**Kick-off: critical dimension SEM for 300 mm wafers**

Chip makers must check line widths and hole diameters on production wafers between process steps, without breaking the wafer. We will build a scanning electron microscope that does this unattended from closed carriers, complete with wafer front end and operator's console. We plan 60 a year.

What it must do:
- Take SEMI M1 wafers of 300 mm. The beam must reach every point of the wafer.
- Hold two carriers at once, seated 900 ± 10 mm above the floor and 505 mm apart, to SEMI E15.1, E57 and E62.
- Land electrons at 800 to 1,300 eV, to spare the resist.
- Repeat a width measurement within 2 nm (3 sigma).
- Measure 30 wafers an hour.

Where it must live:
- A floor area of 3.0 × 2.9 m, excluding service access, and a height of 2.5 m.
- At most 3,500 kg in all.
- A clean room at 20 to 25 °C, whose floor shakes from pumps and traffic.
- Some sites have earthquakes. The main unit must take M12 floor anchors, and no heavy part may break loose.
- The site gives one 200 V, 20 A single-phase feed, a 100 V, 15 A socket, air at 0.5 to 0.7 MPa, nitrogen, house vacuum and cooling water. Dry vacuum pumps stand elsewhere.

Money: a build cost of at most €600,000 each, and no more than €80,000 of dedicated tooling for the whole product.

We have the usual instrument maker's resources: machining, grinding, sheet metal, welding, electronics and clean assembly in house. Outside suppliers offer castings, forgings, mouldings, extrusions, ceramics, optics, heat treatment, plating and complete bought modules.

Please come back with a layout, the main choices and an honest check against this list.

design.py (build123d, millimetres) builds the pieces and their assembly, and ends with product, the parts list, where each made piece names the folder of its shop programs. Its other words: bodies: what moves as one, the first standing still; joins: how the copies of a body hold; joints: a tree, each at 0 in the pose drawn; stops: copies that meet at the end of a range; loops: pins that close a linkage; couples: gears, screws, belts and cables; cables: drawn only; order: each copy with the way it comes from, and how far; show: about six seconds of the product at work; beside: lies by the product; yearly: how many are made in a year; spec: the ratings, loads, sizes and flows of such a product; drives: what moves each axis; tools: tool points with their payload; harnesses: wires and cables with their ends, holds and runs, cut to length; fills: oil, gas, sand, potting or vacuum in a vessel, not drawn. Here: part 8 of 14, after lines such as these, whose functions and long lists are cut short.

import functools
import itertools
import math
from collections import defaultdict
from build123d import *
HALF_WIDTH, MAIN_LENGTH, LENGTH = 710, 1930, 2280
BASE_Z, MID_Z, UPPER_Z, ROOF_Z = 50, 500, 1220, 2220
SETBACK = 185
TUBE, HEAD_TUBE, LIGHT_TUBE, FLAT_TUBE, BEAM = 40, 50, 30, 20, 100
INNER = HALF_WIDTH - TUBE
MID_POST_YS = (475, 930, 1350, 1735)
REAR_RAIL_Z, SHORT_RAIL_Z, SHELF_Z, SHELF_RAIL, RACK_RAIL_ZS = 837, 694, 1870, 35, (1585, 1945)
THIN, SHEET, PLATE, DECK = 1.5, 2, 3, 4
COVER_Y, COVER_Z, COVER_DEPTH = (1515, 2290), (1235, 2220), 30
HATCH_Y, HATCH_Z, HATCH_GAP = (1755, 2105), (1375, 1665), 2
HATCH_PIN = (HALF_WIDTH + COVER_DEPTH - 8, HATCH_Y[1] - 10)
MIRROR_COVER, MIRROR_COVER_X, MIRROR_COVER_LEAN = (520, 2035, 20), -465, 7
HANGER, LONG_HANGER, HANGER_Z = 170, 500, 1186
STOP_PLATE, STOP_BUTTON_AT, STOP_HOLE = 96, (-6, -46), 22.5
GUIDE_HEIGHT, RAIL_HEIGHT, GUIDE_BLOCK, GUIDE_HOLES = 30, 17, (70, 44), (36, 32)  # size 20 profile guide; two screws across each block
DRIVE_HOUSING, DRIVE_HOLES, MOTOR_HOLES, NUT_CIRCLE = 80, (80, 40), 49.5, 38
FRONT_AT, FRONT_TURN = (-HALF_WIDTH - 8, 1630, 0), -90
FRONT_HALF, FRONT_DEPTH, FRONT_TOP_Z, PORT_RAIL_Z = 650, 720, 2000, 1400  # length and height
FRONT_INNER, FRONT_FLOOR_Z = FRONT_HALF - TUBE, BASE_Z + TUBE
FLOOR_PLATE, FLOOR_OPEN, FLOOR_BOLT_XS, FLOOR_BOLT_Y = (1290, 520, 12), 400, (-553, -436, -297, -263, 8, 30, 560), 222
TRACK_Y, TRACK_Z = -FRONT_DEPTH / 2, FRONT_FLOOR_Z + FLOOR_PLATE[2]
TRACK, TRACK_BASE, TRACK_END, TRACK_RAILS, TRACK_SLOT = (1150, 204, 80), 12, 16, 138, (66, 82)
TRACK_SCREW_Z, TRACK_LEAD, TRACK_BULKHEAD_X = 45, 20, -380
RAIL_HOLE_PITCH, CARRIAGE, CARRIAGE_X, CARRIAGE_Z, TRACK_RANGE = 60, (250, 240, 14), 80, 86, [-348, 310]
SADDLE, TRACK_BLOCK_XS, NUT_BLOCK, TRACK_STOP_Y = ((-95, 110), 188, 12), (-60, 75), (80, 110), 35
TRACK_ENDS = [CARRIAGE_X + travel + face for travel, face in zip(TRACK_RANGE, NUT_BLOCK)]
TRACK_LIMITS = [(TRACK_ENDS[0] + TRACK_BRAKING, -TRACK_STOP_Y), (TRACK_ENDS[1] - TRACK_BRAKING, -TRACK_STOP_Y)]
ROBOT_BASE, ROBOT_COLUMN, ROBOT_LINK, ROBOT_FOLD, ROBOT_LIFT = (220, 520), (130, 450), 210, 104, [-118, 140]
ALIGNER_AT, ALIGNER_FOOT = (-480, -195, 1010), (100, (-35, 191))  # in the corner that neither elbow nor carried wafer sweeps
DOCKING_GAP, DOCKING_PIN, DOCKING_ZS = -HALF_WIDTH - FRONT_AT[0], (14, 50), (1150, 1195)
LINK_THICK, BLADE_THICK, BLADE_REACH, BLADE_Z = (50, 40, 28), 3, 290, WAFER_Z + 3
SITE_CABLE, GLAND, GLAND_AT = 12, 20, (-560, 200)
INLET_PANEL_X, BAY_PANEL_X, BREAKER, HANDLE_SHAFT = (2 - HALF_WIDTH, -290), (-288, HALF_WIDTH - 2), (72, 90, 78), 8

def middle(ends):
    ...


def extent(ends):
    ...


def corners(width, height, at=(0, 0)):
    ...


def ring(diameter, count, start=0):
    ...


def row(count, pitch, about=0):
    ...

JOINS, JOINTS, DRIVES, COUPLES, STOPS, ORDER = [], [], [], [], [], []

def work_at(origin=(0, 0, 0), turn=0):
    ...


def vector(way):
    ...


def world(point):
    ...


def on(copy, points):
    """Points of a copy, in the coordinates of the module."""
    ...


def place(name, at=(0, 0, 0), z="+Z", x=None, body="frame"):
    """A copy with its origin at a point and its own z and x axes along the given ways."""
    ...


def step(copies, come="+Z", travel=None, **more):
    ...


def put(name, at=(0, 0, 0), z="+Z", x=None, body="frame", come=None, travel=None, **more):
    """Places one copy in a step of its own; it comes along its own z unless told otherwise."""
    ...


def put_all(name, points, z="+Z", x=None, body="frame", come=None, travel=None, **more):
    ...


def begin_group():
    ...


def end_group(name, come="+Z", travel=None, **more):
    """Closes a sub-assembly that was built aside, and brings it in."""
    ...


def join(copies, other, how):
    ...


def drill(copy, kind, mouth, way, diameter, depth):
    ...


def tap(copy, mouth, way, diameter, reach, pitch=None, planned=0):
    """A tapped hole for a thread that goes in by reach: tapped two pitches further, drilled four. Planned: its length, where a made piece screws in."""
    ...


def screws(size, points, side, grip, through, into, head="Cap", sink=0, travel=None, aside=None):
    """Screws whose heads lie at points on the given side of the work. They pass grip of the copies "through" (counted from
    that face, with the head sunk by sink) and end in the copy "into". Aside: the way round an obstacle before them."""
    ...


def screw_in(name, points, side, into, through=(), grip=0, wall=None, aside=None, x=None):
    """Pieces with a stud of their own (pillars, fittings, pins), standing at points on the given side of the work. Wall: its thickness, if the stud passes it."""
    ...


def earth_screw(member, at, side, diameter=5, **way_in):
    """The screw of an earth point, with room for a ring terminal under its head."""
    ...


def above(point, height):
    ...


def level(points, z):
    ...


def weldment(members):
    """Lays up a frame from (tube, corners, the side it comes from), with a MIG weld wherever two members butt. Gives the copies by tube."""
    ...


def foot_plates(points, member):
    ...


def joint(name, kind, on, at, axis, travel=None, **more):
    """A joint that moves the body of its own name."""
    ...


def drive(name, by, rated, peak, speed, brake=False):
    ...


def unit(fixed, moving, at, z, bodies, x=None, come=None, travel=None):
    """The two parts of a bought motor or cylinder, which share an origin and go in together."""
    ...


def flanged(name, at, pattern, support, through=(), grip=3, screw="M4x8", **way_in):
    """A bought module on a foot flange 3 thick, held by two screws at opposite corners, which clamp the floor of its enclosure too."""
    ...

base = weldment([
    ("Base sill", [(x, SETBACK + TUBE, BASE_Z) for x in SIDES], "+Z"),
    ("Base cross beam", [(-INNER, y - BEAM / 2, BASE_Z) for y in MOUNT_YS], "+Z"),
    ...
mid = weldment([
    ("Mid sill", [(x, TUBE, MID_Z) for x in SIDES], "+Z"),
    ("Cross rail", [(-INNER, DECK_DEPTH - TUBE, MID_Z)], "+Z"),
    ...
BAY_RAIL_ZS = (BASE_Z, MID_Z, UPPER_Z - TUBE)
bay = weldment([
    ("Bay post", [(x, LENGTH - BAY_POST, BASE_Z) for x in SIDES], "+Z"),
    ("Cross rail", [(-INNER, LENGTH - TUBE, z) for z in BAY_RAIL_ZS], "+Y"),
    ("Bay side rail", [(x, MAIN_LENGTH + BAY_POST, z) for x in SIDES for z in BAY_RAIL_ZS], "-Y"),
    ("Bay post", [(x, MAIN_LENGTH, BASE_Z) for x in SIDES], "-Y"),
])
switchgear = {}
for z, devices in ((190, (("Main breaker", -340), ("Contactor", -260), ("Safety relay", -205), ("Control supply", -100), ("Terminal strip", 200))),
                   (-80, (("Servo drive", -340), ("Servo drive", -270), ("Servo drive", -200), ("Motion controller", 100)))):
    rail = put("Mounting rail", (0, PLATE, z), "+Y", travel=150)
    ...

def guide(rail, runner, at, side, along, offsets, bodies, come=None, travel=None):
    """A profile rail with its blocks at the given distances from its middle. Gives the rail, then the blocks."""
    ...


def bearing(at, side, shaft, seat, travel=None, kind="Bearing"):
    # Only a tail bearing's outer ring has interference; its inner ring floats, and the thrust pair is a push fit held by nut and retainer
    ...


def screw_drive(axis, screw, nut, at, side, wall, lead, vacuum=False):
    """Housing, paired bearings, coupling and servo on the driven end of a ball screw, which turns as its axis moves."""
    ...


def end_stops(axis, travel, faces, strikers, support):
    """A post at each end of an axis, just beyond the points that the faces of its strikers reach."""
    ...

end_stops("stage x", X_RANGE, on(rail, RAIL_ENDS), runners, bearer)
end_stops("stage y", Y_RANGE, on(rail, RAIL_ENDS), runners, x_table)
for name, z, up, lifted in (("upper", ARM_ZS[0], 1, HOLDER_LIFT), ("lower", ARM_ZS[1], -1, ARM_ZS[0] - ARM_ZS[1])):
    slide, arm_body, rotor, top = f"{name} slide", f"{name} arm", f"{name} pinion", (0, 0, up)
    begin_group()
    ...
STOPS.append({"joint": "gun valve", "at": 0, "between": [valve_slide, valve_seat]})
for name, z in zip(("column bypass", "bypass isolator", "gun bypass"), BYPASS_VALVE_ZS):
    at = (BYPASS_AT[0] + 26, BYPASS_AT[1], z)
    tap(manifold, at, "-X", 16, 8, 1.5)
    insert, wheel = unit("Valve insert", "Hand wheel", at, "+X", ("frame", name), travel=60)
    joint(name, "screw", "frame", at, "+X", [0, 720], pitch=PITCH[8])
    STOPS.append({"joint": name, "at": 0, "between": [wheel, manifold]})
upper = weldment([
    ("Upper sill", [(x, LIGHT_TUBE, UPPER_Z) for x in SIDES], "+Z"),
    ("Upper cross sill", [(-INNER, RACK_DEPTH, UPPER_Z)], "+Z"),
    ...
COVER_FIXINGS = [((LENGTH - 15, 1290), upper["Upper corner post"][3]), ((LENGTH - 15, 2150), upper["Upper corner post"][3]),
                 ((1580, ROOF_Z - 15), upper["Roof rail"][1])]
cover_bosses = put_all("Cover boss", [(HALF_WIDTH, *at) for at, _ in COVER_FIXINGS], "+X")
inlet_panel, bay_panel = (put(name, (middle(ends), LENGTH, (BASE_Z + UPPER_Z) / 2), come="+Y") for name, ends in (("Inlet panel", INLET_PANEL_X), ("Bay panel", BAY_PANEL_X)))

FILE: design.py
put("Gland nut", (GLAND_AT[0], LENGTH, GLAND_AT[1]), "-Y", travel=30)
for z, rail in zip(BAY_RAIL_ZS[::2], bay["Cross rail"][::2]):
    for panel, ends, count in ((inlet_panel, INLET_PANEL_X, 1), (bay_panel, BAY_PANEL_X, 2)):
        screws("M4x8", [(x, LENGTH + THIN, z + TUBE / 2) for x in row(count, extent(ends) - 120, middle(ends))], "+Y", THIN, panel, rail, "Button")
HANDLE_AT = (switchgear["Main breaker-1"].X, LENGTH + THIN, switchgear["Main breaker-1"].Z)
drill(inlet_panel, "clearance", HANDLE_AT, "-Y", STOP_HOLE, THIN)
breaker_handle = unit("Handle base", "Breaker handle", HANDLE_AT, "+Y", ("frame", "main switch"))
join(breaker_handle[0], inlet_panel, "snap")
joint("main switch", "hinge", "frame", HANDLE_AT, "+Y", [0, 90], holds_by=breaker_handle)
base_panel = put("Base panel", (0, SETBACK, BASE_Z), come="-Y")
screws("M5x10", [(x, SETBACK - SHEET, BASE_Z + 18) for x in (-62, 184, 306)], "-Y", SHEET, base_panel, base["Base rear sill"][0], "Button")
screws("M5x10", [(INNER + 16, SETBACK - SHEET, z) for z in (BASE_Z + 18, 467)], "-Y", SHEET, base_panel, base["Base post"][1], "Button")
screws("M5x10", [(-INNER - 16, SETBACK - SHEET, 271)], "-Y", SHEET, base_panel, base["Base post"][0], "Button")

COVER_X = HALF_WIDTH + COVER_DEPTH
begin_group()
side_cover = put("Side cover", (COVER_X, middle(COVER_Y), middle(COVER_Z)), "-X")
hatch = put("Hatch", (COVER_X, middle(HATCH_Y), middle(HATCH_Z)), "-X", body="hatch")
for z, way, lean in ((HATCH_Z[0], "-Z", 1), (HATCH_Z[1], "+Z", -1)):
    pivot = put("Hatch pivot", (*HATCH_PIN, z), way, travel=10)
    screws("M3x6", [(COVER_X, HATCH_PIN[1] + lean * reach, z - lean * 8) for reach in (0, 22)], "+X", THIN, side_cover, pivot, "Button")
hatch_catch = put("Magnet catch", (COVER_X - THIN, HATCH_Y[0] - 4, middle(HATCH_Z)), "-X")
screws("M4x8", [(COVER_X, HATCH_Y[0] - 11, middle(HATCH_Z))], "+X", THIN, side_cover, hatch_catch, "Button")
handle = put("Hatch handle", (COVER_X, HATCH_Y[0] + 25, middle(HATCH_Z)), "+X", "+Z", "hatch")
screws("M4x8", [(COVER_X - THIN, HATCH_Y[0] + 25, z) for z in row(2, 96, middle(HATCH_Z))], "-X", THIN, hatch, handle, "Button")
end_group("side cover", "+X")
for (at, _), spacer in zip(COVER_FIXINGS, cover_bosses):
    screws("M5x10", [(COVER_X, *at)], "+X", THIN, side_cover, spacer, "Button")
joint("hatch", "hinge", "frame", (*HATCH_PIN, middle(HATCH_Z)), "+Z", [0, 90], holds_by=[hatch_catch, hatch])
STOPS.append({"joint": "hatch", "at": 0, "between": [hatch, hatch_catch]})

SILL_CATCH_YS, SILL_SCREW_YS = (290, 900, 1750), (570, 690, 815, 1640)
for y in SILL_SCREW_YS:  # the lower covers' slots drop over these screws
    tap(base["Base sill"][1], (HALF_WIDTH, y, BASE_Z + 25), "-X", 5, 10)
put_all("Button screw M5x10", [(HALF_WIDTH, y, BASE_Z + 25) for y in SILL_SCREW_YS], "+X", travel=30)
for at, side, member, magnet in (((HALF_WIDTH, 108, UPPER_Z + 14), "+X", upper["Upper sill"][1], True),
                                 ((HALF_WIDTH, 638, UPPER_Z + 14), "+X", upper["Upper sill"][1], False),
                                 ((HALF_WIDTH, 836, UPPER_Z + 14), "+X", upper["Upper sill"][1], True),
                                 *(((HALF_WIDTH, y, BASE_Z + 20), "+X", base["Base sill"][1], True) for y in SILL_CATCH_YS),
                                 ((510, 0, UPPER_Z + 14), "-Y", upper["Upper cross rail"][0], False),
                                 ((320, 0, MID_Z + 20), "-Y", mid["Cross rail"][2], False)):
    face = Plane(at, vector("+Y" if side == "+X" else "+X"), vector(side))
    plate = put("Catch plate", at, side)
    screws("M5x10", [face.from_local_coords((u, 0, SHEET)) for u in row(2, 48)], side, SHEET, plate, member, "Button")
    if magnet:
        catch = put("Magnet catch", face.from_local_coords((0, 46, SHEET)), side)
        screws("M4x8", [face.from_local_coords((-7, 46, 0))], -vector(side), SHEET, plate, catch, "Button", aside=(0, -100, 0) if at[1] == SILL_CATCH_YS[-1] else None)
for y in (165, 450):
    hanger = put("Cover hanger", (HALF_WIDTH, y, HANGER_Z), x="+Y", come="+X")
    screws("M4x8", [(HALF_WIDTH + SHEET, at, HANGER_Z + 8) for at in row(2, 100, y)], "+X", SHEET, hanger, mid["Mid head rail"][0], "Button")
hanger = put("Cover hanger", (350, 0, HANGER_Z), come="-Y")
screws("M4x8", [(x, -SHEET, HANGER_Z + 8) for x in row(2, 100, 350)], "-Y", SHEET, hanger, mid["Mid rear head right"][0], "Button")
hanger = put("Long cover hanger", (HALF_WIDTH, 1220, HANGER_Z), x="+Y", come="+X")
for y, post in ((985, "Mid flat post"), (1370, "Mid light post")):
    screws("M4x8", [(HALF_WIDTH + SHEET, y, HANGER_Z + 8)], "+X", SHEET, hanger, mid[post][0], "Button")
capping_y = (MID_POST_YS[2] + TUBE + MID_POST_YS[3]) / 2
capping = put("Rail capping", (INNER + TUBE / 2, capping_y, SHORT_RAIL_Z + TUBE), come="+X")
screws("M4x8", [(INNER + TUBE / 2, y, SHORT_RAIL_Z + TUBE + SHEET) for y in row(2, 280, capping_y)], "+Z", SHEET, capping, mid["Mid short rail"][0], "Button")

lean = math.radians(MIRROR_COVER_LEAN)
upward, inward = Vector(0, math.sin(lean), math.cos(lean)), Vector(0, math.cos(lean), -math.sin(lean))
foot = Vector(MIRROR_COVER_X, -MIRROR_COVER[1] * upward.Y, 0)
mirror_cover = put("Mirror cover", foot + upward * MIRROR_COVER[1] / 2 - inward * MIRROR_COVER[2], inward, come="-Y")

# ---------------------------------------------------------------- wafer front end
work_at(FRONT_AT, FRONT_TURN)
begin_group()
FRONT_SIDES, FRONT_HEAD_Z = (-FRONT_HALF, FRONT_INNER), FRONT_TOP_Z - TUBE
front = weldment([
    ("Front end side rail", [(x, TUBE - FRONT_DEPTH, BASE_Z) for x in FRONT_SIDES], "+Z"),
    ("Front end post", [(x, y, BASE_Z) for x in FRONT_SIDES for y in (-FRONT_DEPTH, -TUBE)], "+Z"),
    ("Front end rail", [(-FRONT_INNER, -FRONT_DEPTH, z) for z in (BASE_Z, PORT_RAIL_Z)], "-Y"),
    ("Front end rail", [(-FRONT_INNER, -TUBE, BASE_Z), (-FRONT_INNER, -TUBE, FRONT_HEAD_Z), (-FRONT_INNER, -FRONT_DEPTH, FRONT_HEAD_Z)], "+Z"),
    ("Front end side rail", [(x, TUBE - FRONT_DEPTH, FRONT_HEAD_Z) for x in FRONT_SIDES], "+Z"),
    ("Front end side rail", [(-FRONT_HALF, TUBE - FRONT_DEPTH, ALIGNER_AT[2] - 50)], "-X"),  # a third carries the prealigner
])
FRONT_FEET = corners(2 * FRONT_INNER - TUBE, 570, (0, TRACK_Y))
for k, sill in enumerate(front["Front end side rail"][:2]):
    foot_plates([at for at in FRONT_FEET if (at[0] > 0) == k], sill)
front_earth = earth_screw(front["Front end post"][3], (FRONT_INNER, -TUBE / 2, 200), "-X")
DOCKING_PINS = [(x, DOCKING_GAP, z) for x, z in zip(row(2, 2 * FRONT_HALF - TUBE), DOCKING_ZS)]
for pin, post in zip(put_all("Docking pin", DOCKING_PINS, "-Y", come="+Y"), front["Front end post"][1::2]):
    join(pin, post, "weld")

begin_group()
floor_plate = put("Floor plate", (0, TRACK_Y, FRONT_FLOOR_Z))
floor_angles = [put("Floor angle", (0, TRACK_Y, TRACK_Z), x=x) for x in ("-X", "+X")]
for side, angle in zip((-1, 1), floor_angles):
    screws("M10x16", [(-side * u, TRACK_Y + side * FLOOR_BOLT_Y, TRACK_Z + 4) for u in FLOOR_BOLT_XS], "+Z", 4, angle, floor_plate)
TRACK_AT, RAIL_Z, SCREW_Z = (0, TRACK_Y, TRACK_Z), TRACK_Z + TRACK_BASE, TRACK_Z + TRACK_SCREW_Z
track_base = put("Track base", TRACK_AT)
screws("M8x20", [(x, TRACK_Y, RAIL_Z) for x in row(3, 400, 100)], "+Z", TRACK_BASE, track_base, floor_plate, sink=4)
track_blocks = []
for y in row(2, TRACK_RAILS, TRACK_Y):
    rail, *runners = guide("Track rail", "Track block", (0, y, RAIL_Z), "+Z", "+X", [CARRIAGE_X + x for x in TRACK_BLOCK_XS], ("frame", "track"))
    screws("M5x20", [(x, y, RAIL_Z + RAIL_HEIGHT) for x in row(18, RAIL_HOLE_PITCH, -19)[::5]], "+Z", RAIL_HEIGHT, rail, track_base, sink=7)  # every fifth hole
    track_blocks += runners
begin_group()
track_screw, track_nut = step([place("Track screw", (TRACK_BULKHEAD_X, TRACK_Y, SCREW_Z), "-X", body="track screw"),
                               place("Track nut", (CARRIAGE_X + NUT_BLOCK[1], TRACK_Y, SCREW_Z), "+X", body="track")])
saddle = put("Track saddle", (CARRIAGE_X, TRACK_Y, TRACK_Z), body="track", come="-X", travel=640)
screws("M4x16", on(track_nut, level(ring(NUT_CIRCLE, 2, 45), 10)), "+X", 10, track_nut, saddle)
end_group("track saddle")
for runner in track_blocks:
    screws("M5x20", on(runner, level(corners(*GUIDE_HOLES)[::3], GUIDE_HEIGHT + 12)), "+Z", 12, saddle, runner)
end_stops("track", TRACK_RANGE, [(x, TRACK_Y + TRACK_STOP_Y, RAIL_Z) for x in TRACK_ENDS], [saddle, saddle], track_base)
bulkhead = put("Track bulkhead", (TRACK_BULKHEAD_X, TRACK_Y, TRACK_Z), come="-X")
screws("M6x20", [(TRACK_BULKHEAD_X + 6, y, FRONT_FLOOR_Z) for y in row(2, 50, TRACK_Y)], "-Z", FLOOR_PLATE[2] + TRACK_BASE, [floor_plate, track_base], bulkhead, sink=FLOOR_PLATE[2])
joint("track", "slide", "frame", (CARRIAGE_X, TRACK_Y, RAIL_Z), "+X", TRACK_RANGE)
track_motor = screw_drive("track", track_screw, track_nut, (TRACK_BULKHEAD_X, TRACK_Y, SCREW_Z), "-X", bulkhead, TRACK_LEAD)
track_ends, END_XS = [], row(2, TRACK[0] - TRACK_END)
for x, way in zip(row(2, TRACK[0] - 2 * TRACK_END), ("-X", "+X")):
    track_ends.append(place("Track end", (x, TRACK_Y, TRACK_Z), x=way))
    if way == "+X":
        bearing((x, TRACK_Y, SCREW_Z), way, track_screw, track_ends[-1])
    step(track_ends[-1:], way)
for x, end in zip(END_XS, track_ends):
    screws("M6x20", [(x, y, TRACK_Z + TRACK[2] - THIN) for y in row(2, 70, TRACK_Y)], "+Z", TRACK[2] - THIN - TRACK_BASE, end, track_base, sink=57)
track_covers = [(put("Track cover", above(TRACK_AT, TRACK[2])), row(2, 112)), (put("Track side cover", TRACK_AT), [91]), (put("Track side cover", TRACK_AT, x="-X"), [-91])]
for cover, offsets in track_covers:
    for x, end in zip(END_XS, track_ends):
        screws("M3x6", [(x, TRACK_Y + y, TRACK_Z + TRACK[2]) for y in offsets], "+Z", THIN, cover, end, "Button")
ROBOT_AT = (CARRIAGE_X, TRACK_Y, TRACK_Z + CARRIAGE_Z + CARRIAGE[2])
carriage = put("Carriage", above(ROBOT_AT, -CARRIAGE[2]), body="track")
screws("M6x20", level(corners(56, sum(TRACK_SLOT), ROBOT_AT), ROBOT_AT[2]), "+Z", CARRIAGE[2], carriage, saddle, sink=7)
trough = put("Cable trough", (-188, TRACK_Y - 160, TRACK_Z))
screws("M4x8", [(x, TRACK_Y - 160, TRACK_Z + SHEET) for x in row(2, 300, -188)], "+Z", SHEET, trough, floor_plate, "Button", travel=100)
end_group("track", "+X", 1400)
for side, sill in zip((-1, 1), front["Front end side rail"]):
    panel_stop = put("Panel stop", (side * (FRONT_HALF - 0.5), TRACK_Y, TRACK_Z), x=(-side, 0, 0))
    screws("M6x20", [(side * (FRONT_HALF - TUBE / 2), y, TRACK_Z + SHEET) for y in row(2, 210, TRACK_Y)], "+Z", SHEET + FLOOR_PLATE[2], [panel_stop, floor_plate], sill, travel=120)
for x, y in FRONT_FEET:
    drill(floor_angles[y > TRACK_Y], "clearance", (x, y, TRACK_Z + DECK), "-Z", 18, DECK)
put_all("Long foot", level(FRONT_FEET, 0), come="-Z")
track_limits = screw_in("Inductive switch", [(x, TRACK_Y + y, TRACK_Z) for x, y in TRACK_LIMITS], "-Z", track_base, aside=(0, 0, -45))
pendant = put("Teach pendant", (-412, TRACK_Y + 156, TRACK_Z))
join(pendant, floor_plate, "rests")

SHOULDER_Z = BLADE_Z - BLADE_THICK - sum(LINK_THICK)
upper_way, fore_way = (Vector(*ring(2, 1, 90 + fold)[0]) for fold in (-ROBOT_FOLD, ROBOT_FOLD))
shoulder = Vector(CARRIAGE_X, TRACK_Y, SHOULDER_Z)
elbow = shoulder + upper_way * ROBOT_LINK + (0, 0, LINK_THICK[0])
wrist = elbow + fore_way * ROBOT_LINK + (0, 0, LINK_THICK[1])
robot = step([place("Robot base", ROBOT_AT, body="track"), place("Robot column", shoulder, body="robot lift"),
              place("Robot upper arm", shoulder, x=upper_way, body="robot shoulder"), place("Robot forearm", elbow, x=fore_way, body="robot elbow"),
              place("Robot wrist", wrist, x="+Y", body="robot wrist")])
screws("M8x20", level(corners(214, 206, ROBOT_AT), ROBOT_AT[2] + 12), "+Z", 12, robot[0], carriage, travel=560)
begin_group()
blade = put("Robot blade", (wrist.X, wrist.Y, BLADE_Z), x="+Y", body="robot wrist")
join(put("Blade lid", (wrist.X, wrist.Y, BLADE_Z - BLADE_THICK), x="+Y", body="robot wrist", come="-Z"), blade, "glue")
end_group("blade")
screws("M4x8", on(blade, [(44, y, 0) for y in row(2, 36)]), "+Z", BLADE_THICK, blade, robot[4], "Button")
BLADE_WAFER_AT = world((wrist.X, wrist.Y + BLADE_REACH, BLADE_Z))
join(put("Wafer", (wrist.X, wrist.Y + BLADE_REACH, BLADE_Z), body="robot wrist"), blade, "rests")  # the pads' vacuum holds it too
joint("robot lift", "slide", "track", shoulder, "+Z", ROBOT_LIFT)
drive("robot lift", robot[:2], 400, 1000, 250, brake=True)
for k, (name, parent, at, travel, torque) in enumerate((("robot shoulder", "robot lift", shoulder, [-120, 270], 20), ("robot elbow", "robot shoulder", elbow, [-170, 10], 10),
                                                        ("robot wrist", "robot elbow", wrist, [-90, 90], 4)), 1):
    joint(name, "hinge", parent, at, "+Z", travel)
    drive(name, robot[k:k + 2], torque, 2.5 * torque, 240)

ALIGNER_MIDDLE = ALIGNER_AT[1] + middle(ALIGNER_FOOT[1])
aligner_shelf = put("Prealigner shelf", (-FRONT_INNER, ALIGNER_MIDDLE, ALIGNER_AT[2]), x="+Y")
screws("M5x10", [(DECK - FRONT_INNER, y, ALIGNER_AT[2] - 25) for y in row(2, 120, ALIGNER_MIDDLE)], "+X", DECK, aligner_shelf, front["Front end side rail"][4], "Button")
aligner, spindle = unit("Prealigner", "Prealigner spindle", ALIGNER_AT, "+Z", ("frame", "prealigner"))
screws("M4x8", on(aligner, level(corners(ALIGNER_FOOT[0] - 11, 200, (0, middle(ALIGNER_FOOT[1])))[::3], 3)), "+Z", 3, aligner, aligner_shelf, "Button")
joint("prealigner", "hinge", "frame", above(ALIGNER_AT, 90), "+Z")
drive("prealigner", (aligner, spindle), 0.2, 0.3, 360)
begin_group()
front_back = put("Front end back", (0, 0, BASE_Z))
for x, _, z in DOCKING_PINS:
    drill(front_back, "clearance", (x, 0, z), "+Y", 34, SHEET)
ROBOT_SOCKET_AT = Vector(CARRIAGE_X, 0, BASE_Z + 650)
drill(front_back, "clearance", ROBOT_SOCKET_AT, "+Y", GLAND + 0.5, SHEET)
robot_socket = put("Robot socket", ROBOT_SOCKET_AT, "-Y", travel=30)
put("Gland nut", ROBOT_SOCKET_AT + (0, SHEET, 0), "+Y", travel=30)
pendant_socket, = screw_in("Panel socket", [(-560, 0, 260)], "-Y", front_back)
end_group("front end back", "+Y", 400)
for x, post in zip(row(2, 2 * FRONT_HALF - TUBE), front["Front end post"][1::2]):
    screws("M4x8", [(x, SHEET, z) for z in (300, 1750)], "+Y", SHEET, front_back, post, "Button")
BACK_EARTHS = [(70 - FRONT_INNER, 0, 700), (-FRONT_INNER, -TUBE / 2, 700)]  # the panel carries the robot's 200 V socket
back_earths = [earth_screw(member, at, side, 4) for member, at, side in zip((front_back, front["Front end post"][1]), BACK_EARTHS, ("-Y", "+X"))]
front_roof = put("Front end roof", (0, TRACK_Y, FRONT_TOP_Z))
for x, head in zip(row(2, 2 * FRONT_HALF - TUBE), front["Front end side rail"][2:]):
    screws("M5x10", [(x, TRACK_Y, FRONT_TOP_Z + PLATE)], "+Z", PLATE, front_roof, head, "Button")
fan_filter = flanged("Fan filter unit", (0, TRACK_Y, FRONT_TOP_Z + PLATE), (1195, 500), front_roof)
